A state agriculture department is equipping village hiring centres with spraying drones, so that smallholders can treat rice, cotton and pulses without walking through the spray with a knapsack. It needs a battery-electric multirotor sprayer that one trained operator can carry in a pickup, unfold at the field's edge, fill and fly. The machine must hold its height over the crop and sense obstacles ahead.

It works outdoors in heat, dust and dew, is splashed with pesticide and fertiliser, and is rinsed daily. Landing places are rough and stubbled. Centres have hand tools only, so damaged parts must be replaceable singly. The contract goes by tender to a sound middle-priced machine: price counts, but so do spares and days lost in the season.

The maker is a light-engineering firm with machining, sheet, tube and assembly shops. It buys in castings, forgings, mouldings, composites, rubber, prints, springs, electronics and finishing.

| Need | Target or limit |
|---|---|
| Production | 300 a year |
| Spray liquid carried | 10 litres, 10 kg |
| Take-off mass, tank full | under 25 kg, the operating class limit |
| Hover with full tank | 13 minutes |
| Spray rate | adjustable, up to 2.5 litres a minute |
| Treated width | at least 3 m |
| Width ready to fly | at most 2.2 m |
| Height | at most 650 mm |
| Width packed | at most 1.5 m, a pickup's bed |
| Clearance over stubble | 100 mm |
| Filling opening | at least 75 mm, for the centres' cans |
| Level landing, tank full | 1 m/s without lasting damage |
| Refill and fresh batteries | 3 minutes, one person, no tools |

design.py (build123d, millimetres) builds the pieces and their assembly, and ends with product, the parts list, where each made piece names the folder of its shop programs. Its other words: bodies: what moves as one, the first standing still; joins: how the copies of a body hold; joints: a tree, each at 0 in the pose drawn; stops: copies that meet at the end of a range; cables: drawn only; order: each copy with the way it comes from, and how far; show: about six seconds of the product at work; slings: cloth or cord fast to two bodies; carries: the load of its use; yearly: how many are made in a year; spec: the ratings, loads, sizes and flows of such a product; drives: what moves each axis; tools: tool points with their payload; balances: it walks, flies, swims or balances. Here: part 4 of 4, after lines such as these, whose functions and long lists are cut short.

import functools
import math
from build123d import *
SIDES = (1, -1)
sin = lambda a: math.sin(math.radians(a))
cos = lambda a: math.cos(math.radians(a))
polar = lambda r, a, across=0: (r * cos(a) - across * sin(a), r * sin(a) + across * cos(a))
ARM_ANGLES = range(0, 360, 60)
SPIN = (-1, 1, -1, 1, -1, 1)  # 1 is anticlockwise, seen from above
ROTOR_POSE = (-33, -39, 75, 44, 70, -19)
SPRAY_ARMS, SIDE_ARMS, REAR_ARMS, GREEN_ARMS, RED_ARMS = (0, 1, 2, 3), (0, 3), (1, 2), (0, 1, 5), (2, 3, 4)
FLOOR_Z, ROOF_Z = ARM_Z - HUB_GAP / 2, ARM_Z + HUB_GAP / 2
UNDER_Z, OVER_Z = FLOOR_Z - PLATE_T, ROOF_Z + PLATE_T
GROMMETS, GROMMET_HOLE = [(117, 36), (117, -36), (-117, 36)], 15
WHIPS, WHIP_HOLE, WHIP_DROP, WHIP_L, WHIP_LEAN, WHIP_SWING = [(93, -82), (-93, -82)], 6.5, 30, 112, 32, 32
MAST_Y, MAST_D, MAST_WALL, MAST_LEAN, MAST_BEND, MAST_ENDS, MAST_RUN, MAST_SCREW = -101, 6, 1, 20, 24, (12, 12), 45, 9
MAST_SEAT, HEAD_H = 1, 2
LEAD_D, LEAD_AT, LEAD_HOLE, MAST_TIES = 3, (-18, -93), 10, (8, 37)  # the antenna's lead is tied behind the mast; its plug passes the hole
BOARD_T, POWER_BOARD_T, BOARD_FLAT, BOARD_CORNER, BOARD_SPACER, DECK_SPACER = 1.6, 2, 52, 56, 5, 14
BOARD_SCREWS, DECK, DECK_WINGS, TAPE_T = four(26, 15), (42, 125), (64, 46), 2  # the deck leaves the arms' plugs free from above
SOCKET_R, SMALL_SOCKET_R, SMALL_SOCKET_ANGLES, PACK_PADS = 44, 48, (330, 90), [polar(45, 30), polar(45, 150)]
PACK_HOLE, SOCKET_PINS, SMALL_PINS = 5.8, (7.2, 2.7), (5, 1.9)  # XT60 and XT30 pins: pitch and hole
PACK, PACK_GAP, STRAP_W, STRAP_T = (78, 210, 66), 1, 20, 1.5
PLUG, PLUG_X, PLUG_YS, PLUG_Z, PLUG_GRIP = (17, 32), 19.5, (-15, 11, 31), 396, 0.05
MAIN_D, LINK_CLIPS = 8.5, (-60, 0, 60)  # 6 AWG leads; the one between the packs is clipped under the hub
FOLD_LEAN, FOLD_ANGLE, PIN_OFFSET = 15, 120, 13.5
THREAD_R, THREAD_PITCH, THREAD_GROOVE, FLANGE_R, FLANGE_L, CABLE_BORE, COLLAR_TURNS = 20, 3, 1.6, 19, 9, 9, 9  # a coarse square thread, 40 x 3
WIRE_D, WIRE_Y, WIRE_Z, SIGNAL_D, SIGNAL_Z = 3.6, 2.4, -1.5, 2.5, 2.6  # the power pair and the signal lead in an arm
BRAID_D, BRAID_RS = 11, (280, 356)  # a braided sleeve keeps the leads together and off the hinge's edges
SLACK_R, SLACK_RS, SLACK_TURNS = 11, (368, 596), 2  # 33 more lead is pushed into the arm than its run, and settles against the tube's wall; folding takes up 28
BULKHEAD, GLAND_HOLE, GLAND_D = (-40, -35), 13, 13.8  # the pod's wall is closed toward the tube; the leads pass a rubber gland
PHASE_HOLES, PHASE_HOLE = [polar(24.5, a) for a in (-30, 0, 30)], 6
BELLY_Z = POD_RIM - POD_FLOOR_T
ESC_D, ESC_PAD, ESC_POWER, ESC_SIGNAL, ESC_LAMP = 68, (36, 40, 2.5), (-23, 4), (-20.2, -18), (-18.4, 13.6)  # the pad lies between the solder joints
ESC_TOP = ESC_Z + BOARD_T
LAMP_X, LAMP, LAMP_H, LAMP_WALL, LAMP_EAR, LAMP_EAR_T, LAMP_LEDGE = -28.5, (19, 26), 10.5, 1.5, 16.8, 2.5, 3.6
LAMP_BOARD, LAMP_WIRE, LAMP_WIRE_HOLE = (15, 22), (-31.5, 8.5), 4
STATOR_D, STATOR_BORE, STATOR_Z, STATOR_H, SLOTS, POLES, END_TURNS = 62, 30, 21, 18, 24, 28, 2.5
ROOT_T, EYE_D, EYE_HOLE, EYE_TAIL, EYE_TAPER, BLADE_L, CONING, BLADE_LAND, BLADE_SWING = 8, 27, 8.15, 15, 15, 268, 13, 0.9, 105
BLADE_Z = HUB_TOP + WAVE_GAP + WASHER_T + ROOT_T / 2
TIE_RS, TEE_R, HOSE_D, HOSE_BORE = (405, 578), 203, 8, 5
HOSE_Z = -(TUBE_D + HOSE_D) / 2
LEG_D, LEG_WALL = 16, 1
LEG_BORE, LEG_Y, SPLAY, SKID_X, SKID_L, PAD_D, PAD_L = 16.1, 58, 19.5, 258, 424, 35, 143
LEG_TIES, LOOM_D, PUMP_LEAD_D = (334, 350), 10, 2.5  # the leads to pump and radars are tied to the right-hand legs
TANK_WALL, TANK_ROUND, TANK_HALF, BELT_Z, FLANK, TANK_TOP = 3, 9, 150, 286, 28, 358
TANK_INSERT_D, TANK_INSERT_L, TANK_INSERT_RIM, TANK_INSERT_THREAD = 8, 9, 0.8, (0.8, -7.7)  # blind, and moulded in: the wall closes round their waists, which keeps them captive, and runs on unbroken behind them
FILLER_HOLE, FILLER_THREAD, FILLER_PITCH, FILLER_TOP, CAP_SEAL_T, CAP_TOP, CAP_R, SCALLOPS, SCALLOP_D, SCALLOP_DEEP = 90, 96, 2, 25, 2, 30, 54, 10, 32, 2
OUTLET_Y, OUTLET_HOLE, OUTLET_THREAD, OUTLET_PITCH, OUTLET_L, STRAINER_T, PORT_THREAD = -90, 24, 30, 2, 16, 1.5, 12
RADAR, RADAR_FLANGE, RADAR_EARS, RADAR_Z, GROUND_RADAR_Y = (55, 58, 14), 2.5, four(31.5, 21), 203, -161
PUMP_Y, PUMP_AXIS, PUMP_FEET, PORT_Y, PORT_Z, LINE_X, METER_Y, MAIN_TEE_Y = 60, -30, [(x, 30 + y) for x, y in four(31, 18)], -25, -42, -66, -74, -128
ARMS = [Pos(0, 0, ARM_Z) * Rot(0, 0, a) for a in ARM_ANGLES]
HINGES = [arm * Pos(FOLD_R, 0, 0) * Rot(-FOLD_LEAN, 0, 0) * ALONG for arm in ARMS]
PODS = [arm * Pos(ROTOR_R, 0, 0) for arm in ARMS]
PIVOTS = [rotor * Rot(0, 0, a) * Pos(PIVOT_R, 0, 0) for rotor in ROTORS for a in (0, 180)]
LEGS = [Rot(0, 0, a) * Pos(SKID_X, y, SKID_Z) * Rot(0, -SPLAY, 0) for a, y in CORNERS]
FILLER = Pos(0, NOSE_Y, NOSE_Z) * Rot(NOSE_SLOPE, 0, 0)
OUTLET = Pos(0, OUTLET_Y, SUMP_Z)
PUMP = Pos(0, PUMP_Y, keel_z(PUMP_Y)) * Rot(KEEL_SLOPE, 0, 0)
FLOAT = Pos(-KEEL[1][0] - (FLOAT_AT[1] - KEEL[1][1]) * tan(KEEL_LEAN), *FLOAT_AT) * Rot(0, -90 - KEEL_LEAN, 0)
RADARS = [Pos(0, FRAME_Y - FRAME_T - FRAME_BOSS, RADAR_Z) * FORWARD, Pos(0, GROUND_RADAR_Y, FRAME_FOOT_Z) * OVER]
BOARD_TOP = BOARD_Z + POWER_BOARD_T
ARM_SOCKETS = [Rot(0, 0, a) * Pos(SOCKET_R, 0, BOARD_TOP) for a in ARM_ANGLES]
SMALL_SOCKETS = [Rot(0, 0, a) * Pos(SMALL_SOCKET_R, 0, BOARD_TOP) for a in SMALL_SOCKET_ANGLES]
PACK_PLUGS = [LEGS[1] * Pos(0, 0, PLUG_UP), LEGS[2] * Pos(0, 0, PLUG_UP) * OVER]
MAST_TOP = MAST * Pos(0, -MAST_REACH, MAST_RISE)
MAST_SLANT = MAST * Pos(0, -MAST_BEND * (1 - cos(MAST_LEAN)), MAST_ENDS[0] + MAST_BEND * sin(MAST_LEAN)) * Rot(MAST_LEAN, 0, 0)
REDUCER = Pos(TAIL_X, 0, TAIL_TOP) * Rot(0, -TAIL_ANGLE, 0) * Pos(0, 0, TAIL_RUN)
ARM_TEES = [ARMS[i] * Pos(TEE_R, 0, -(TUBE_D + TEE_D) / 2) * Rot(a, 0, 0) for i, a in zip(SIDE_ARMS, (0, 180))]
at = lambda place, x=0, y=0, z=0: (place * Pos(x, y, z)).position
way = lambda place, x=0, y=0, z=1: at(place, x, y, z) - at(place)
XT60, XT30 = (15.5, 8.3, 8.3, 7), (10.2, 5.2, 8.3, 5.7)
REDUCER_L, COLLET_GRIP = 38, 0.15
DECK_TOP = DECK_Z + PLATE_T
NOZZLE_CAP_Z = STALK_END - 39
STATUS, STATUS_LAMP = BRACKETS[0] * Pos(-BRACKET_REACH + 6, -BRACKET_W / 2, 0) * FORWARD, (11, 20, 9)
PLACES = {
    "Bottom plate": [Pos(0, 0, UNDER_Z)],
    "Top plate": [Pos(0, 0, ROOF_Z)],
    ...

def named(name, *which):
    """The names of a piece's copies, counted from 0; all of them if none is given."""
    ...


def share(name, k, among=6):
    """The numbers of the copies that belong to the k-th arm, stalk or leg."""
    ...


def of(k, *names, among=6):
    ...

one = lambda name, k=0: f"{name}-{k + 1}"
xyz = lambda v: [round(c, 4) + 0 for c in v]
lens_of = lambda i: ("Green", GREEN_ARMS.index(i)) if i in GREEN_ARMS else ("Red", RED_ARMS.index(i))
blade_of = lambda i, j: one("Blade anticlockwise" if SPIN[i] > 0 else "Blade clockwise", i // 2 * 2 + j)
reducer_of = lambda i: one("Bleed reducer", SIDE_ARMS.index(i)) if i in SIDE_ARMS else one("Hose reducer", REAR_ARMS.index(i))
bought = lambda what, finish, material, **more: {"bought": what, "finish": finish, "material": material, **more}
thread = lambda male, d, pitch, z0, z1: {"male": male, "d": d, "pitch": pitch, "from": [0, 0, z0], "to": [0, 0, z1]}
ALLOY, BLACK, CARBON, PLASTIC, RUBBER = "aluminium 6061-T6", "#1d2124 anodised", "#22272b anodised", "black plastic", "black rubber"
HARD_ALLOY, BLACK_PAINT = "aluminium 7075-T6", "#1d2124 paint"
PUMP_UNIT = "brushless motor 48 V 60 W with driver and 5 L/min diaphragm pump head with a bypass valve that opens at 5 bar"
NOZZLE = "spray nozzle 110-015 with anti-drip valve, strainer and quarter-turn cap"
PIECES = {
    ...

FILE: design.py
    "Satellite antenna": bought("GNSS antenna and compass 5 V", PLASTIC, "ASA", grams=35),
    **dict.fromkeys(("Mast tie", "Loom tie", "Lead tie"), bought("cable tie 2.5 x 100", PLASTIC, "PA6")),
    "Lead grommet": bought("split rubber grommet 3 for a 10 hole", RUBBER, "rubber EPDM"),
    "Whip antenna": bought("2.4 GHz whip antenna on an SMA bulkhead", PLASTIC, "TPE", grams=12, threads=[thread(True, 6.35, 0.706, 0, 7)]),
    "Whip nut": bought("SMA bulkhead nut 1/4-36", "brass", "brass C360", threads=[thread(False, 6.35, 0.706, 0, 2)]),
    "Status lamp": bought("status lamp module 5 V", PLASTIC, "PC", grams=8),
    "Status lens": bought("status lamp module 5 V", "#3fd046 plastic", "PC"),
    "Radar": bought("24 GHz radar sensor 12 V 2 W, CAN", "#262d31 plastic", "PBT-GF30", grams=70),
    "Pump motor": bought(PUMP_UNIT, BLACK_PAINT, "aluminium A380", grams=150),
    "Pump rotor": bought(PUMP_UNIT, "steel", "steel C45", grams=70),
    "Pump head": bought(PUMP_UNIT, PLASTIC, "PA6-GF30", grams=105),
    "Flow meter": bought("turbine flow meter 5 V with 7 mm barbs", PLASTIC, "acetal (POM)", grams=25),
    "Float bush": bought("rubber sealing bush 12 for a 16 hole", RUBBER, "rubber FKM"),
    "Float switch": bought("side-mounted reed float switch 5 V with a barbed stem for a 12 bush", "white plastic", "PP", grams=12),

    "Tank insert": bought("blind knurled mould-in insert M4 for rotational moulding", "brass", "brass C360", threads=[thread(False, 4, 0.7, *TANK_INSERT_THREAD)]),
    "Cap vent": bought("barbed rubber breather valve for a 4 hole", RUBBER, "rubber FKM"),
    "Cap tether": bought("tether strap, webbing 11 x 1 with two eyelets", "#8d8f8c fabric", "fabric"),
    "Outlet strainer": bought("50 mesh thimble strainer with a rubber sealing rim", "stainless steel", "rubber FKM", grams=4),
    "Outlet elbow": bought("push-fit elbow M12 x 10 mm with seal", PLASTIC, "acetal (POM)", threads=[thread(True, PORT_THREAD, 1.75, 0, 6)]),
    "Main tee": bought("push-fit tee 8-10-8", PLASTIC, "acetal (POM)"),
    "Arm tee": bought("push-fit tee 8", PLASTIC, "acetal (POM)"),
    "Hose reducer": bought("push-fit reducer 8-6", PLASTIC, "acetal (POM)"),
    "Bleed reducer": bought("push-fit reducer 8-6 with a plugged bleed branch", PLASTIC, "acetal (POM)"),
    "Suction hose": bought("polyurethane hose 10 x 7, 217 long", "#e9e6d2 plastic", "TPU", tube=10),
    "Delivery hose": bought("polyurethane hose 10 x 7, 60 long", "#e9e6d2 plastic", "TPU", tube=10),
    "Meter hose": bought("polyurethane hose 10 x 7, 29 long", "#e9e6d2 plastic", "TPU", tube=10),
    "Right hose": bought("polyurethane hose 8 x 5, 473 long", "#e9e6d2 plastic", "TPU", tube=8),
    "Left hose": bought("polyurethane hose 8 x 5, 372 long", "#e9e6d2 plastic", "TPU", tube=8),
    "Nozzle hose": bought("polyurethane hose 6 x 4, 78 long", "#f0682c plastic", "TPU", tube=6),
    **dict.fromkeys(("Hose tie", "Tee tie"), bought("cable tie 4.8 x 200", PLASTIC, "PA6")),
    "Stalk clip": bought("mini hose clip 14-16", BLACK_PAINT, "stainless steel 304", grams=4),
    "Barb clip": bought("ear clip 10.5", "stainless steel", "stainless steel 304", grams=1),
    "Nozzle clip": bought("ear clip 6.5", "stainless steel", "stainless steel 304", grams=0.5),
    "Joint clip": bought("stepless ear clip 19.5", BLACK_PAINT, "stainless steel 304", grams=2),
    "Nozzle body": bought(NOZZLE, PLASTIC, "acetal (POM)"),
    "Drip valve": bought(NOZZLE, PLASTIC, "acetal (POM)", grams=6),
    "Nozzle strainer": bought(NOZZLE, "stainless steel", "PP"),
    "Nozzle tip": bought(NOZZLE, PLASTIC, "acetal (POM)"),
    "Nozzle cap": bought(NOZZLE, "#e6b800 plastic", "acetal (POM)"),
    "Skid plug": bought("rubber tube plug 16", RUBBER, "rubber EPDM"),
}

POD_PIECES = ("Outer tube", "Hinge tongue", "Collar ring", "Pod", "Pod cap", "Pod clamp screw", "Pod floor", "Floor screw", "Lamp grommet", "Thermal pad", "Speed controller", "Controller screw", "Phase grommet", "Lens screw",
              "Pod gasket", "Lead gland", "Stator carrier", "Carrier screw", "Stator core", "Stator winding", "Bearing outer ring")
NOZZLE_PIECES = ("Nozzle body", "Drip valve", "Nozzle strainer", "Nozzle tip", "Nozzle cap")
STALK_PIECES = ("Stalk mount", "Stalk screw", "Stalk joint", "Stalk tube", "Stalk clip", "Joint clip", "Nozzle hose", "Nozzle clip", "Hose tie", *NOZZLE_PIECES)
ROTOR_PIECES = ("Motor bell", "Magnet ring", "Motor shaft", "Shaft shim", "Shaft clip", "Bearing spacer", "Bearing inner ring", "Blade hub", "Hub screw", "Blade bush", "Wave washer", "Blade washer", "Blade strap", "Blade bolt")
BODIES = {"frame": ["Bottom plate-1"], "pump rotor": ["Pump rotor-1"], "filler cap": ["Filler cap-1", "Cap seal-1", "Cap vent-1"]}
JOINTS = [{"name": "pump", "type": "hinge", "on": "frame", "moves": "pump rotor", "at": xyz(at(PUMP, 0, 5, PUMP_AXIS)), "axis": xyz(way(PUMP, 0, 1, 0))},
          {"name": "filler cap", "type": "screw", "on": "frame", "moves": "filler cap", "at": xyz(at(FILLER)), "axis": xyz(way(FILLER)), "pitch": FILLER_PITCH, "range": [0, 2700], "comes_out": True}]
DRIVES = [{"joint": "pump", "by": ["Pump motor-1", "Pump rotor-1"], "rated": 0.15, "peak": 0.3, "speed": 21000}]
# Of the joins, glue is epoxy on the tubes, retaining compound on stators and magnet rings, sealant round hub walls and lenses, and adhesive tape under pads, modules and clips; weld is spin welding;
#   stake is the setting of a blind rivet; tie is also the battery straps' hook and loop; press is also a plug's contact springs, a fitting's collet and a grommet's lips
JOINS, STOPS, STOWED = [], [], {}
for i in range(6):
    n, (colour, k) = i + 1, lens_of(i)
    arm, rotor, blades = f"arm {n}", f"rotor {n}", [f"blade {n}{ab}" for ab in "ab"]
    BODIES[arm] = [*of(i, *POD_PIECES), one("Arm dowel", 2 * i + 1), *named("Sleeve rivet", 6 * i + 4, 6 * i + 5), one(f"{colour} lens", k), one(f"{colour} lamp board", k)]
    BODIES[f"collar {n}"], BODIES[rotor] = of(i, "Lock collar"), of(i, *ROTOR_PIECES)
    stowed = {f"collar {n}": 360 * COLLAR_TURNS, rotor: SPIN[i] * (180 - ROTOR_POSE[i] + ARM_ANGLES[i]) % 360, blades[0]: 90, blades[1]: -90}
    STOWED.update(stowed)
    JOINTS += [
        {"name": f"fold {n}", "type": "hinge", "on": "frame", "moves": arm, "at": xyz(at(HINGES[i], 0, PIN_OFFSET)), "axis": xyz(way(HINGES[i], -1, 0, 0)), "range": [0, FOLD_ANGLE],
         "after": stowed, "holds_by": of(i, "Hinge pin", "Hinge tongue")},  # in flight the collar locks it; unlocked, the spring pin keeps it where it is put
        {"name": f"collar {n}", "type": "screw", "on": arm, "moves": f"collar {n}", "at": xyz(at(HINGES[i])), "axis": xyz(way(HINGES[i])), "pitch": THREAD_PITCH, "range": [0, 360 * COLLAR_TURNS],
         "comes_out": True, "holds_by": [one("Collar ring", i), one("Lock collar", i)]},  # its thread is on the fork; unscrewed, it stays captive on the outer arm
        {"name": rotor, "type": "hinge", "on": arm, "moves": rotor, "at": xyz(at(PODS[i], z=STATOR_Z)), "axis": [0, 0, SPIN[i]]}]
    for j, name in enumerate(blades):
        BODIES[name] = [blade_of(i, j)]
        JOINTS.append({"name": name, "type": "hinge", "on": rotor, "moves": name, "at": xyz(at(PIVOTS[2 * i + j], z=BLADE_Z)), "axis": [0, 0, 1], "range": [-BLADE_SWING, BLADE_SWING],
                       "holds_by": [one("Blade washer", 4 * i + 2 * j), blade_of(i, j)]})  # pressed together by the wave washers
    STOPS += [{"joint": f"fold {n}", "at": end, "between": of(i, "Hinge tongue", "Hinge fork")} for end in (0, FOLD_ANGLE)]
    DRIVES.append({"joint": rotor, "by": of(i, "Stator core", "Magnet ring"), "rated": 1.4, "peak": 2.5, "speed": 36000})
    JOINS += [[*of(i, a, b), how] for a, b, how in (
        ("Inner tube", "Root sleeve", "glue"), ("Inner tube", "Hinge fork", "glue"), ("Outer tube", "Hinge tongue", "glue"), ("Hinge pin", "Hinge fork", "press"),
        ("Stator core", "Stator carrier", "glue"), ("Magnet ring", "Motor bell", "glue"), ("Motor shaft", "Motor bell", "press"),
        ("Lamp grommet", "Pod floor", "press"), ("Thermal pad", "Pod floor", "glue"), ("Lead gland", "Pod", "press"), ("Cable grip", "Root sleeve", "press"), ("Arm plug", "Arm socket", "press"))]
    JOINS += [[one("Sleeve rivet", 6 * i + j), one("Inner tube" if j < 4 else "Outer tube", i), "stake"] for j in range(6)]
    JOINS += [[one("Arm dowel", 2 * i + j), one(name, i), "press"] for j, name in enumerate(("Root sleeve", "Pod"))]
    JOINS += [[copy, one(host, i), how] for name, host, how in (("Bearing outer ring", "Stator carrier", "press"), ("Phase grommet", "Pod", "press"), ("Blade bush", "Blade hub", "press"))
              for copy in of(i, name)]
    JOINS += [[*of(i, half, "Outer tube"), "clamp"] for half in ("Pod", "Pod cap")]
    JOINS += [[one(f"{colour} lamp board", k), one(f"{colour} lens", k), "glue"], [one(f"{colour} lens", k), one("Pod floor", i), "glue"], [one("Arm socket", i), "Power board-1", "solder"]]
for i in SPRAY_ARMS:
    BODIES[f"arm {i + 1}"] += [*of(i, *STALK_PIECES, among=4), reducer_of(i)]
    JOINS += [[*of(i, a, b, among=4), how] for a, b, how in (
        ("Stalk joint", "Stalk mount", "press"), ("Stalk tube", "Stalk joint", "press"), ("Nozzle clip", "Nozzle hose", "clamp"),
        ("Stalk clip", "Stalk tube", "clamp"), ("Nozzle body", "Stalk tube", "press"), ("Nozzle hose", "Nozzle body", "press"))]
    JOINS += [[one("Nozzle hose", i), reducer_of(i), "press"], *[[copy, one("Outer tube", i), "tie"] for copy in of(i, "Hose tie", among=4)]]
    JOINS += [[copy, one("Stalk joint", i), "clamp"] for copy in of(i, "Joint clip", among=4)]
for k in range(4):
    JOINS += [[one("Tank bracket", k), one("Leg", k), "clamp"], [one("Skid sleeve", k), one("Skid", k // 2), "glue"], [one("Skid plug", k), one("Skid", k // 2), "press"]]
for k in range(2):
    JOINS += [[one("Small socket", k), "Power board-1", "solder"], [one("Small plug", k), one("Small socket", k), "press"], [one("Pack socket", k), one("Leg", k + 1), "clamp"],
              [one("Pack plug", k), one("Pack socket", k), "press"], [one("Tee tie", k), one("Inner tube", SIDE_ARMS[k]), "tie"], [one("Tee tie", k), one("Arm tee", k), "tie"],
              [one("Battery strap", k), one("Battery pack", k), "tie"], [one("Mast tie", k), "Mast-1", "tie"],
              [one("Loom tie", k), "Leg-1", "tie"], [one("Lead tie", k), "Leg-2", "tie"],
              *[[one(("Right hose", "Left hose")[k]), fitting, "press"] for fitting in ("Main tee-1", one("Arm tee", k))]]
for k, name in enumerate(("Flight controller", "Power module", "Radio receiver")):
    JOINS += [[one("Foam tape", k), "Avionics deck-1", "glue"], [one(name), one("Foam tape", k), "glue"]]
JOINS += [[copy, one(host), "press"] for name, host in (("Panel nut", "Name panel"), ("Plate nut", "Top plate"), ("Grommet", "Bottom plate"), ("Lead grommet", "Top plate")) for copy in named(name)]
JOINS += [[copy, one(host), "glue"] for name, host in (("Hub wall", "Bottom plate"), ("Link clip", "Bottom plate"), ("Panel seal", "Name panel")) for copy in named(name)]
JOINS += [[one("Barb clip", k), one(name), "clamp"] for k, name in enumerate(("Suction hose", "Delivery hose", "Delivery hose", "Meter hose"))]
JOINS += [[one(a), one(b), how] for a, b, how in (
    ("Mast", "Mast foot", "glue"), ("Mast head", "Mast", "glue"), ("Satellite antenna", "Mast head", "glue"), ("Status lamp", "Tank bracket", "glue"),
    ("Filler neck", "Tank", "weld"), ("Outlet spigot", "Tank", "weld"), ("Float bush", "Tank", "press"), ("Float switch", "Float bush", "press"), ("Cap vent", "Filler cap", "press"), ("Cap seal", "Filler cap", "press"),
    ("Suction hose", "Outlet elbow", "press"), ("Suction hose", "Pump head", "press"), ("Delivery hose", "Pump head", "press"), ("Delivery hose", "Flow meter", "press"),
    ("Meter hose", "Flow meter", "press"), ("Meter hose", "Main tee", "press"))]


# ---- Order of assembly
def put(name, travel, side=(0, 0, 1), which=None):
    """Steps for a piece's copies, each brought from that side of its own place; those that come the same way share a step."""
    ways = {}
    for k in range(len(PLACES[name])) if which is None else which:
        ways.setdefault(tuple(xyz(way(PLACES[name][k], *side))), []).append(one(name, k))
    return [{"put": names, "from": list(direction), "travel": travel} for direction, names in ways.items()]


def step(names, direction, travel):
    return [{"put": names, "from": xyz(direction), "travel": travel}]


def group(name, first, steps, direction, travel):
    return [{"group": name, "steps": [{"put": first}, *steps]}, *step([f"@{name}"], direction, travel)]


laid = lambda names, how: [{"put": [copy], "in_place": how} for copy in names]
ABOVE, BELOW, RADIAL = (0, 0, 1), (0, 0, -1), (1, 0, 0)


def arm_steps(i):
    n, out, (colour, k) = i + 1, way(ARMS[i], *RADIAL), lens_of(i)
    fit = lambda name, travel, side=ABOVE: put(name, travel, side, share(name, i))
    bearing = lambda j, side: step([one("Bearing outer ring", 2 * i + j), one("Bearing inner ring", 2 * i + j)], side, 10)
    bell = group(f"bell {n}", of(i, "Motor bell"), [*fit("Magnet ring", 30, BELOW), *fit("Motor shaft", 45), *put("Shaft shim", 36, BELOW, [2 * i + 1])], ABOVE, 40)
    motor = group(f"motor {n}", of(i, "Stator carrier"), [
        *bearing(0, BELOW), *fit("Bearing spacer", 26), *bearing(1, ABOVE), *step(of(i, "Stator core", "Stator winding"), ABOVE, 26), *bell, *put("Shaft shim", 6, BELOW, [2 * i]), *fit("Shaft clip", 14, (-1, 0, 0))], ABOVE, 14)
    floor = group(f"floor {n}", of(i, "Pod floor"), [*fit("Lamp grommet", 6), *fit("Thermal pad", 5)], BELOW, 6)
    lamp = group(f"lamp {n}", [one(f"{colour} lens", k)], step([one(f"{colour} lamp board", k)], ABOVE, 6), BELOW, 5)
    # The leads are passed through gland and board and plugged or soldered while the board hangs free. It is then screwed in, and the stator's three leads, which
    #   stand out through it, are soldered, clipped and varnished at the open mouth. The floor carries no joint, and a drive is changed as a whole.
    drive = group(f"drive {n}", of(i, "Pod"), [
        *put("Arm dowel", 8, ABOVE, [2 * i + 1]), *fit("Phase grommet", 6), *fit("Lead gland", 8, (-1, 0, 0)), *motor, *fit("Carrier screw", 24), *fit("Speed controller", 20, BELOW), *fit("Controller screw", 12),
        *fit("Pod gasket", 3, BELOW), *floor, *fit("Floor screw", 10), *lamp, *fit("Lens screw", 8)], ABOVE, 42)
    inner = group(f"inner tube {n}", of(i, "Inner tube"), [*fit("Root sleeve", 76, BELOW), *put("Arm dowel", 8, BELOW, [2 * i])], -out, 45)
    # The drive's leads are drawn through the finished arm with their plugs on, and the slit grip closes it behind them.
    return group(f"arm {n}", of(i, "Hinge fork"), [
        *fit("Hinge tongue", 12), *fit("Hinge pin", 32), *fit("Collar ring", 42), {**fit("Lock collar", 62)[0], "lead": THREAD_PITCH, "at": xyz(at(HINGES[i]))}, *inner, *fit("Outer tube", 38), *fit("Sleeve rivet", 10),
        *drive, *fit("Pod cap", 12), *fit("Pod clamp screw", 14), *fit("Cable grip", 6, BELOW)], ABOVE, 60)


def stalk_steps(i):
    fit = lambda name, travel, side=BELOW: put(name, travel, side, share(name, i, 4))
    # The hose is threaded down the stalk and clipped on the nozzle's barb in the open; the nozzle then goes in as the hose is drawn back.
    return [*fit("Stalk mount", 5), *fit("Stalk screw", 12, ABOVE), *fit("Stalk joint", 16), *fit("Joint clip", 45), *fit("Stalk tube", 16), *fit("Stalk clip", 8),
            *laid(of(i, "Nozzle hose", among=4), "threaded"), *fit("Nozzle clip", 24), *step(of(i, *NOZZLE_PIECES, among=4), BELOW, 26), *step([reducer_of(i)], way(PODS[i] * REDUCER), 12)]


def hub_steps(i):
    return group(f"blade hub {i + 1}", of(i, "Blade hub"), put("Blade bush", 20, BELOW, share("Blade bush", i)), ABOVE, 6)


TANK_STEPS = [  # the ear clips are slid on their hoses first and crimped last
    *put("Filler neck", 8), *put("Outlet spigot", 6, BELOW), *put("Float bush", 7), *put("Float switch", 45), *put("Outlet strainer", 20, BELOW), *put("Outlet cap", 16, BELOW),
    *put("Outlet elbow", 8, BELOW), *put("Radar bracket", 20, BELOW), *put("Tank screw", 28, which=range(8, 12)), *put("Radar", 5), *put("Radar screw", 12),
    *put("Pump bracket", 5), *step(["Pump motor-1", "Pump rotor-1", "Pump head-1"], way(PUMP, *BELOW), 40), *put("Tank screw", 18, which=range(12, 16)),
    *laid(["Suction hose-1", "Delivery hose-1"], "threaded"), *put("Flow meter", 12, (0, -1, 0)), *put("Meter hose", 12), *laid(named("Barb clip"), "threaded"), *put("Main tee", 12, (0, -1, 0)),
    *group("cap", ["Filler cap-1"], put("Cap seal", 18, BELOW), way(FILLER), 16), *laid(["Cap tether-1"], "threaded"), *put("Cap vent", 11), *put("Tether screw", 8)]
ORDER = [
    {"put": ["Bottom plate-1"]}, *put("Grommet", 6), *step(named("Leg socket"), BELOW, 5), *put("Socket screw with thread lock", 12), *put("Battery post", 5, BELOW), *put("Post screw with thread lock", 10, which=range(12)),
    *put("Whip antenna", 10, BELOW), *put("Whip nut", 7), *put("Board bolt", 32), *put("Board spacer", 30),
    *group("board", ["Power board-1"], [*put("Arm socket", 5), *put("Small socket", 5)], ABOVE, 24), *put("Link clip", 5, BELOW),
    *step([copy for i in range(6) for copy in of(i, "Arm clamp")[:2]], ABOVE, 5), *[s for i in range(6) for s in arm_steps(i)], *put("Arm plug", 9, RADIAL), *put("Small plug", 8, RADIAL),
    *put("Deck spacer", 22), *put("Avionics deck", 8), *put("Deck nut", 6), *put("Foam tape", 5), *put("Flight controller", 5), *put("Power module", 5), *put("Radio receiver", 5),
    *step([copy for i in range(6) for copy in of(i, "Arm clamp")[2:]], ABOVE, 20), *step(named("Hub wall"), ABOVE, 44), *group("panel", ["Name panel-1"], [*put("Panel nut", 3), *put("Panel seal", 4)], (0, -1, 0), 20),
    *group("top", ["Top plate-1"], put("Plate nut", 3), ABOVE, 10), *put("Clamp bolt", 52), *put("Clamp nut", 8), *put("Panel screw", 8),
    *put("Mast foot", 5), *put("Mast screw", 10), *put("Mast", 12), *put("Mast head", 14), *put("Satellite antenna", 5), *put("Lead grommet", 5), *laid(named("Mast tie"), "tied"),
    *put("Cover gasket", 5), *put("Cover", 10), *put("Cover screw", 10),
    *put("Battery tray", 5, BELOW), *put("Post screw with thread lock", 10, which=range(12, 24)),
    *put("Leg", 30, BELOW), *[s for k in range(2) for s in step([one("Pack socket", k)], way(LEGS[k + 1], *BELOW), 410)], *put("Pinch screw", 12, which=(4, 5)),
    *[s for k in range(4) for s in step([one("Tank bracket", k)], way(LEGS[k], *BELOW), 310)], *put("Skid tee", 24, BELOW), *put("Skid", 290),
    *put("Gear bolt", 32), *put("Gear nut", 9), *put("Skid sleeve", PAD_L + 2), *put("Skid plug", 14),
    *group("tank", ["Tank-1", *named("Tank insert")], TANK_STEPS, BELOW, 120), *put("Tank screw", 18, which=range(8)), *put("Pinch screw", 12, which=range(4)), *step(["Status lamp-1", "Status lens-1"], way(STATUS), 5), *laid(named("Loom tie") + named("Lead tie"), "tied"),
    *[s for i in SPRAY_ARMS for s in stalk_steps(i)], *step(named("Arm tee"), BELOW, 5), *laid(named("Tee tie") + named("Hose tie"), "tied"), *laid(["Right hose-1", "Left hose-1"], "threaded"),
    *[s for i in range(6) for s in hub_steps(i)], *put("Hub screw", 12), *put("Wave washer", 16, which=range(0, 24, 2)), *put("Blade washer", 15, which=range(0, 24, 2)), *put("Blade anticlockwise", 14), *put("Blade clockwise", 14),
    *put("Blade washer", 6, which=range(1, 24, 2)), *put("Wave washer", 5, which=range(1, 24, 2)), *put("Blade strap", 5), *put("Blade bolt", 18),
    *put("Battery pack", 240, (0, 1, 0)), *laid(named("Battery strap"), "tied"),
    *[s for k in range(2) for s in put("Pack plug", 12, (0, 1, 0), [k])]]


# ---- Cables. The four 8 x 5 polyurethane hoses that flex across the folds are listed with them, each 10 deep in its collets
def cable(d, finish, first, last, *stops):
    """A cable through points, each on the frame or (body, point); first and last are its directions at the ends."""
    stops = [("frame", Vector(s)) if not isinstance(s, list) else (s[0], Vector(s[1])) for s in stops]
    points = [p for _, p in stops]
    ways = [Vector(first), *[(b - a) / (b - a).length ** 2 + (c - b) / (c - b).length ** 2 for a, b, c in zip(points, points[1:], points[2:])], Vector(last)]
    return {"d": d, "finish": finish, "through": [[body, xyz(p), xyz(w.normalized())] for (body, p), w in zip(stops, ways)]}


def slack(y, z):
    """The points of an arm's lead in the outer tube, from behind the hinge toward the pod's gland."""
    steps, (first, last), start = 4 * SLACK_TURNS, SLACK_RS, math.degrees(math.atan2(z, y))
    coil = [(first + (last - first) * k / steps, *polar(SLACK_R, start + 90 * k)) for k in range(1, steps)]
    return [(336, y, z), (first - 12, y, z), (first, y, z), *coil, (last, y, z), (last + 12, y, z)]


RED_WIRE, CLEAR_HOSE, AFT, LEFT = "#c8281e rubber", "#e9e6d2 plastic", (0, 1, 0), (-1, 0, 0)
AHEAD, PORT_TOP, LINK_Z = (0, -1, 0), DECK_TOP + TAPE_T + 5, UNDER_Z - 1.2 - MAIN_D / 2
mirrored = lambda side, *points: [(side * x, y, z) for x, y, z in points]
CABLES = []
for i, a in enumerate(ARM_ANGLES):
    arm, pod, out, side = ARMS[i], PODS[i], way(ARMS[i], *RADIAL), math.copysign(1, cos(a))
    outer = lambda frame, *points: [[f"arm {i + 1}", at(frame, *p)] for p in points]
    for s, finish in ((1, RED_WIRE), (-1, RUBBER)):
        run = lambda *stations: [(x, s * WIRE_Y, WIRE_Z) for x in stations]
        CABLES.append(cable(WIRE_D, finish, out, out, at(ARM_SOCKETS[i], XT60[2] + XT60[3] + 9, s * SOCKET_PINS[0] / 2, XT60[1] / 2), *[at(arm, *p) for p in run(86, 96, 270, 300)],
                            *outer(arm, *slack(s * WIRE_Y, WIRE_Z)), *outer(pod, *run(-80, BULKHEAD[0] - 2, BULKHEAD[1] + 1), (ESC_POWER[0], s * ESC_POWER[1], ESC_TOP + WIRE_D / 2))))
    y = round(sin(a) / sin(60))
    fan = mirrored(side, (20, 18 * y, PORT_TOP), *([(34, 28 * y, PORT_TOP), (37, 56 * y, 474)] if y else [(50, 0, 475)]))
    CABLES.append(cable(SIGNAL_D, "grey rubber", (side, 0, 0), BELOW, *fan, *[at(arm, r, 0, SIGNAL_Z) for r in (86, 96, 270, 300)], *outer(arm, *slack(0, SIGNAL_Z)),
                        *outer(pod, *[(x, 0, SIGNAL_Z) for x in (-80, BULKHEAD[0] - 2, BULKHEAD[1] + 1)], (-24, -8, 3.5), (*ESC_SIGNAL, ESC_TOP))))
    CABLES.append(cable(BRAID_D, "black fabric", out, out, at(arm, BRAID_RS[0]), at(arm, 300), *outer(arm, (336, 0, 0), (BRAID_RS[1], 0, 0))))
    CABLES += [cable(WIRE_D, "copper", ABOVE, ABOVE, *outer(pod, (x, y, ESC_TOP), (x, y, STATOR_Z - END_TURNS))) for x, y in PHASE_HOLES]
    CABLES.append(cable(1.6, "white plastic", ABOVE, BELOW, *outer(pod, (*ESC_LAMP, ESC_TOP), (-26.2, 11.3, ESC_TOP + 6), (*LAMP_WIRE, ESC_TOP), (*LAMP_WIRE, BELLY_Z - LAMP_LEDGE + BOARD_T))))
    if i in SPRAY_ARMS:
        tee_place = ARM_TEES[i > 1]
        root = [at(tee_place, 10), at(tee_place, 22), at(arm, 265, 0, -26)] if i in SIDE_ARMS else [at(tee_place, 0, 10), at(tee_place, 0, 22), at(arm, 235, -70 * side, -14), at(arm, 280, -12 * side, -24)]
        CABLES.append(cable(HOSE_D, RUBBER if i in SIDE_ARMS else CLEAR_HOSE, way(tee_place, *(RADIAL if i in SIDE_ARMS else AFT)), -way(pod * REDUCER), *root,
                            *outer(arm, (338, 0, -29), (TIE_RS[0] - 6, 0, HOSE_Z), (TIE_RS[0] + 6, 0, HOSE_Z), (490, 0, -28 if i in SIDE_ARMS else HOSE_Z - 1), (TIE_RS[1] - 6, 0, HOSE_Z), (TIE_RS[1] + 6, 0, HOSE_Z)),
                            *outer(pod * REDUCER, (0, 0, REDUCER_L + 1), (0, 0, REDUCER_L - 10))))
for k, side in enumerate(SIDES):
    place, (gx, gy) = PACK_PLUGS[k], GROMMETS[0]
    for s, finish in ((1, RED_WIRE), (-1, RUBBER)):
        CABLES.append(cable(MAIN_D, finish, AFT, AHEAD, *mirrored(side, (62, PACK[1] / 2, 398 + 7 * s), (102, 142, 401 + 7 * s)), at(place, PLUG_X, PLUG_YS[2], 7 * s * side)))
    CABLES.append(cable(MAIN_D, (RED_WIRE, RUBBER)[k], (-0.55 * side, -0.4, 0.73), BELOW, at(place, PLUG_X, -10, PLUG[1] / 2 * side),
                        *mirrored(side, (gx + 1, gy + 1.5, UNDER_Z + 1), (96, 39, 466), (62, 30, 474), (*PACK_PADS[0], BOARD_TOP))))
    CABLES.append(cable(2, RUBBER, (side, 0, 0), BELOW, (18 * side, -45, PORT_TOP + 3), *mirrored(side, (56, -44, 480), (82, -58, 474), (92, -79, 464), (*WHIPS[0], UNDER_Z + 7))))
along_leg = lambda k, y: [tuple(at(LEGS[k], 0, y, z)) for z in LEG_TIES]
LOOM = [(110, -42, 415), (119, -69, 382), *along_leg(0, -LEG_D / 2 - 3)[::-1], (155, -99, 310), (155, -100, 272), (127, -100, 234), (84, -80, 205)]
beside = lambda x, y, z, points: [(a + x, b + y, c + z) for a, b, c in points]
CABLES += [
    cable(MAIN_D, RUBBER, AHEAD, AFT, at(PACK_PLUGS[0], PLUG_X, PLUG_YS[0], -7), (124, 14, 412), (94, 0, LINK_Z - 2), *[(x, 0, LINK_Z) for x in (70, 50, -50, -70)], (-94, 0, LINK_Z - 2), (-124, 14, 412),
          at(PACK_PLUGS[1], PLUG_X, PLUG_YS[0], 7)),
    cable(6, RUBBER, way(SMALL_SOCKETS[0], *RADIAL), (-0.5, 0.85, 0), at(SMALL_SOCKETS[0], 23, 0, 2.6), (80, -41, 460), (101, -39, 461), (115, -38, UNDER_Z), *LOOM, (46, -34, 188), (35, 10, 193), (34, 55, 192), at(PUMP, 22, 24, PUMP_AXIS + 4)),
    cable(3, RUBBER, RADIAL, AFT, at(RADARS[0], RADAR[0] / 2, 6, 8), (50, -160, 200), (64, -116, 197), *beside(0, -2, 6, LOOM[:-3:-1]), *beside(0, -5, 0, LOOM[-3:0:-1]), (111, -50, 408), (118, -38, 425), (120, -36, UNDER_Z), (108, -34, 468), (60, -22, 478), (20, -9, PORT_TOP)),
    cable(3, RUBBER, AFT, RADIAL, at(RADARS[1], 18, -RADAR[1] / 2, 8), (42, -116, 163), (70, -100, 190), (96, -112, 212), (118, -124, 216), (62, -172, 196), at(RADARS[0], RADAR[0] / 2, -6, 8)),
    cable(2, RUBBER, ABOVE, LEFT, at(STATUS, 0, 10, 4), (134, -76, 345), (117, -44, 392), (115, -33, 425), (116, -32, UNDER_Z), (104, -31, 470), (60, -16, 481), (20, -13, PORT_TOP + 3)),
    cable(PUMP_LEAD_D, RUBBER, RADIAL, LEFT, at(PUMP, 23, 45, PUMP_AXIS), (70, 100, 200), (125, 92, 240), (160, 90, 282), (153, 85, 314), *along_leg(1, (LEG_D + PUMP_LEAD_D) / 2), (122, 65, 368), (106, 44, 385), (112, 33, 425), (114, 32, UNDER_Z), (102, 31, 470), (60, 18, 480), (20, 9, PORT_TOP)),
    cable(2.5, RUBBER, LEFT, RADIAL, at(PUMP, LINE_X - 13, METER_Y, PORT_Z + 6), (-92, 30, 205), (-130, 74, 244), (-156, 88, 282), (-135, 80, 338), (-106, 44, 385), (-112, 33, 425), (-114, 32, UNDER_Z), (-102, 31, 470), (-60, 18, 480), (-20, 9, PORT_TOP)),
    cable(2, RUBBER, way(FLOAT), RADIAL, at(FLOAT, z=7), (-68, -88, 198), (-76, -20, 208), (-94, 36, 216), (-129, 79, 246), (-155, 92, 283), (-134, 84, 339), (-103, 46, 386), (-116, 31, 425), (-118, 31.5, UNDER_Z), (-106, 31, 472), (-90, 29, 479), (-60, 13, 483), (-20, 13, PORT_TOP + 3)),
    cable(2.5, RED_WIRE, AFT, AHEAD, at(SMALL_SOCKETS[1], 23, 0, 2.6), (0, 81, 466), (0, 71, PORT_TOP), (0, 61, PORT_TOP)),
    cable(3, "grey rubber", AHEAD, AHEAD, (0, 35, PORT_TOP), (0, 28, PORT_TOP)),
    cable(3, "grey rubber", AFT, AFT, (8, -36, PORT_TOP), (8, -28, PORT_TOP)),
    cable(LEAD_D, RUBBER, BELOW, AFT, at(MAST_TOP, 0, 17, HEAD_H), at(MAST_TOP, 0, 11, -10),
          *[at(MAST_SLANT, 0, (MAST_D + LEAD_D) / 2, z + s * 3) for z in MAST_TIES[::-1] for s in SIDES], (-10, -94, OVER_Z + 14),
          (*LEAD_AT, OVER_Z + 3), (*LEAD_AT, ROOF_Z - 3), (-19, -82, 474), (-23, -62, 474), (-22, -38, 475), (-15, -28, PORT_TOP - 1))]

RUN = {f"rotor {n}": 2160 + STOWED[f"rotor {n}"] for n in range(1, 7)}
product = {
    "name": "Agricultural spraying hexacopter drone, 10 litres",
    "yearly": 300,
    "pieces": PIECES,
    "bodies": BODIES,
    "joins": JOINS,
    "joints": JOINTS,
    "stops": STOPS,
    "drives": DRIVES,
    "slings": [["Cap tether-1", "frame", "filler cap"]],
    "tools": [{"on": "Tank-1", "at": [0, 0, BELT_Z], "payload_kg": 10}],
    "balances": True,
    # Main rail: two packs in series, 44.4 V (50.4 V full), through the two 250 A anti-spark plugs and 6 AWG leads to the power board: 80 A hovering with a full tank,
    #   and 243 A for seconds with all six rotors flat out, which warms the leads by 1.6 K a second. Each pack has its own protection; there is no main fuse, as it would drop the aircraft.
    # Pulling either plug cuts every drive; in flight the radio disarms them.
    # Rotors: each speed controller takes 13 A hovering (42 N at 4150 rpm) and 40 A at its current limit (88 N) from an XT60 socket by a 12 AWG pair through its arm, and
    #   its throttle by a signal lead from the flight controller; three soldered phase wires, 21 A hovering and 47 A peak, rise to the stator. It finds the rotor from
    #   the windings, so there is no encoder and no brake.
    # 12 V, 0.3 A from each speed controller: its gate drivers and the pod's lamp.
    # Pump: main rail, 2 A, by a two-core cable from a fused XT30 socket; its speed by a signal lead.
    # 5 V 3 A and 12 V 2 A from the power module, on the other XT30 socket: flight controller, and through it receiver, satellite antenna, status lamp, flow meter,
    #   float switch and both radars (CAN). Two coaxial leads join the receiver to the whips.
    "cables": CABLES,
    "order": ORDER,
    "show": [
        {"light": True, "seconds": 0.2},
        {"move": {**RUN, "pump": 2880}, "seconds": 3, "steady": True},
        {"move": {name: value for name, value in STOWED.items() if not name.startswith("rotor")}, "seconds": 1.3},
        {"move": {f"fold {n}": FOLD_ANGLE for n in range(1, 7)}, "seconds": 1.8}],
    "carries": [{"on": ["Tank-1"], "newtons": 100}, {"on": ["Battery tray-1"], "newtons": 35}],
    "spec": {
        "grams": 15600,
        "volts": 44.4, "watts": 3550, "run_hours": 0.22, "use": "outdoor", "rpm": 4150,
        "loads": [{"on": "Pod-1", "newtons": 115, "way": [0, 0, 1]}],  # the full thrust of a drive of this class on full packs, with no current limit
        "flows": [{"of": "water", "bar": 0.02, "in": xyz(at(OUTLET, z=30)), "out": xyz(at(PUMP, 28, PORT_Y, PORT_Z))},  # suction
                  {"of": "water", "bar": 5, "in": xyz(at(PUMP, -28, PORT_Y, PORT_Z)), "out": xyz(at(ARM_TEES[0], 8))},  # delivery, up to the bypass valve's setting
                  {"of": "water", "bar": 5, "in": xyz(at(PODS[0] * REDUCER, z=REDUCER_L - 12)), "out": xyz(at(PODS[0], z=NOZZLE_CAP_Z - 14.5))}]},
}
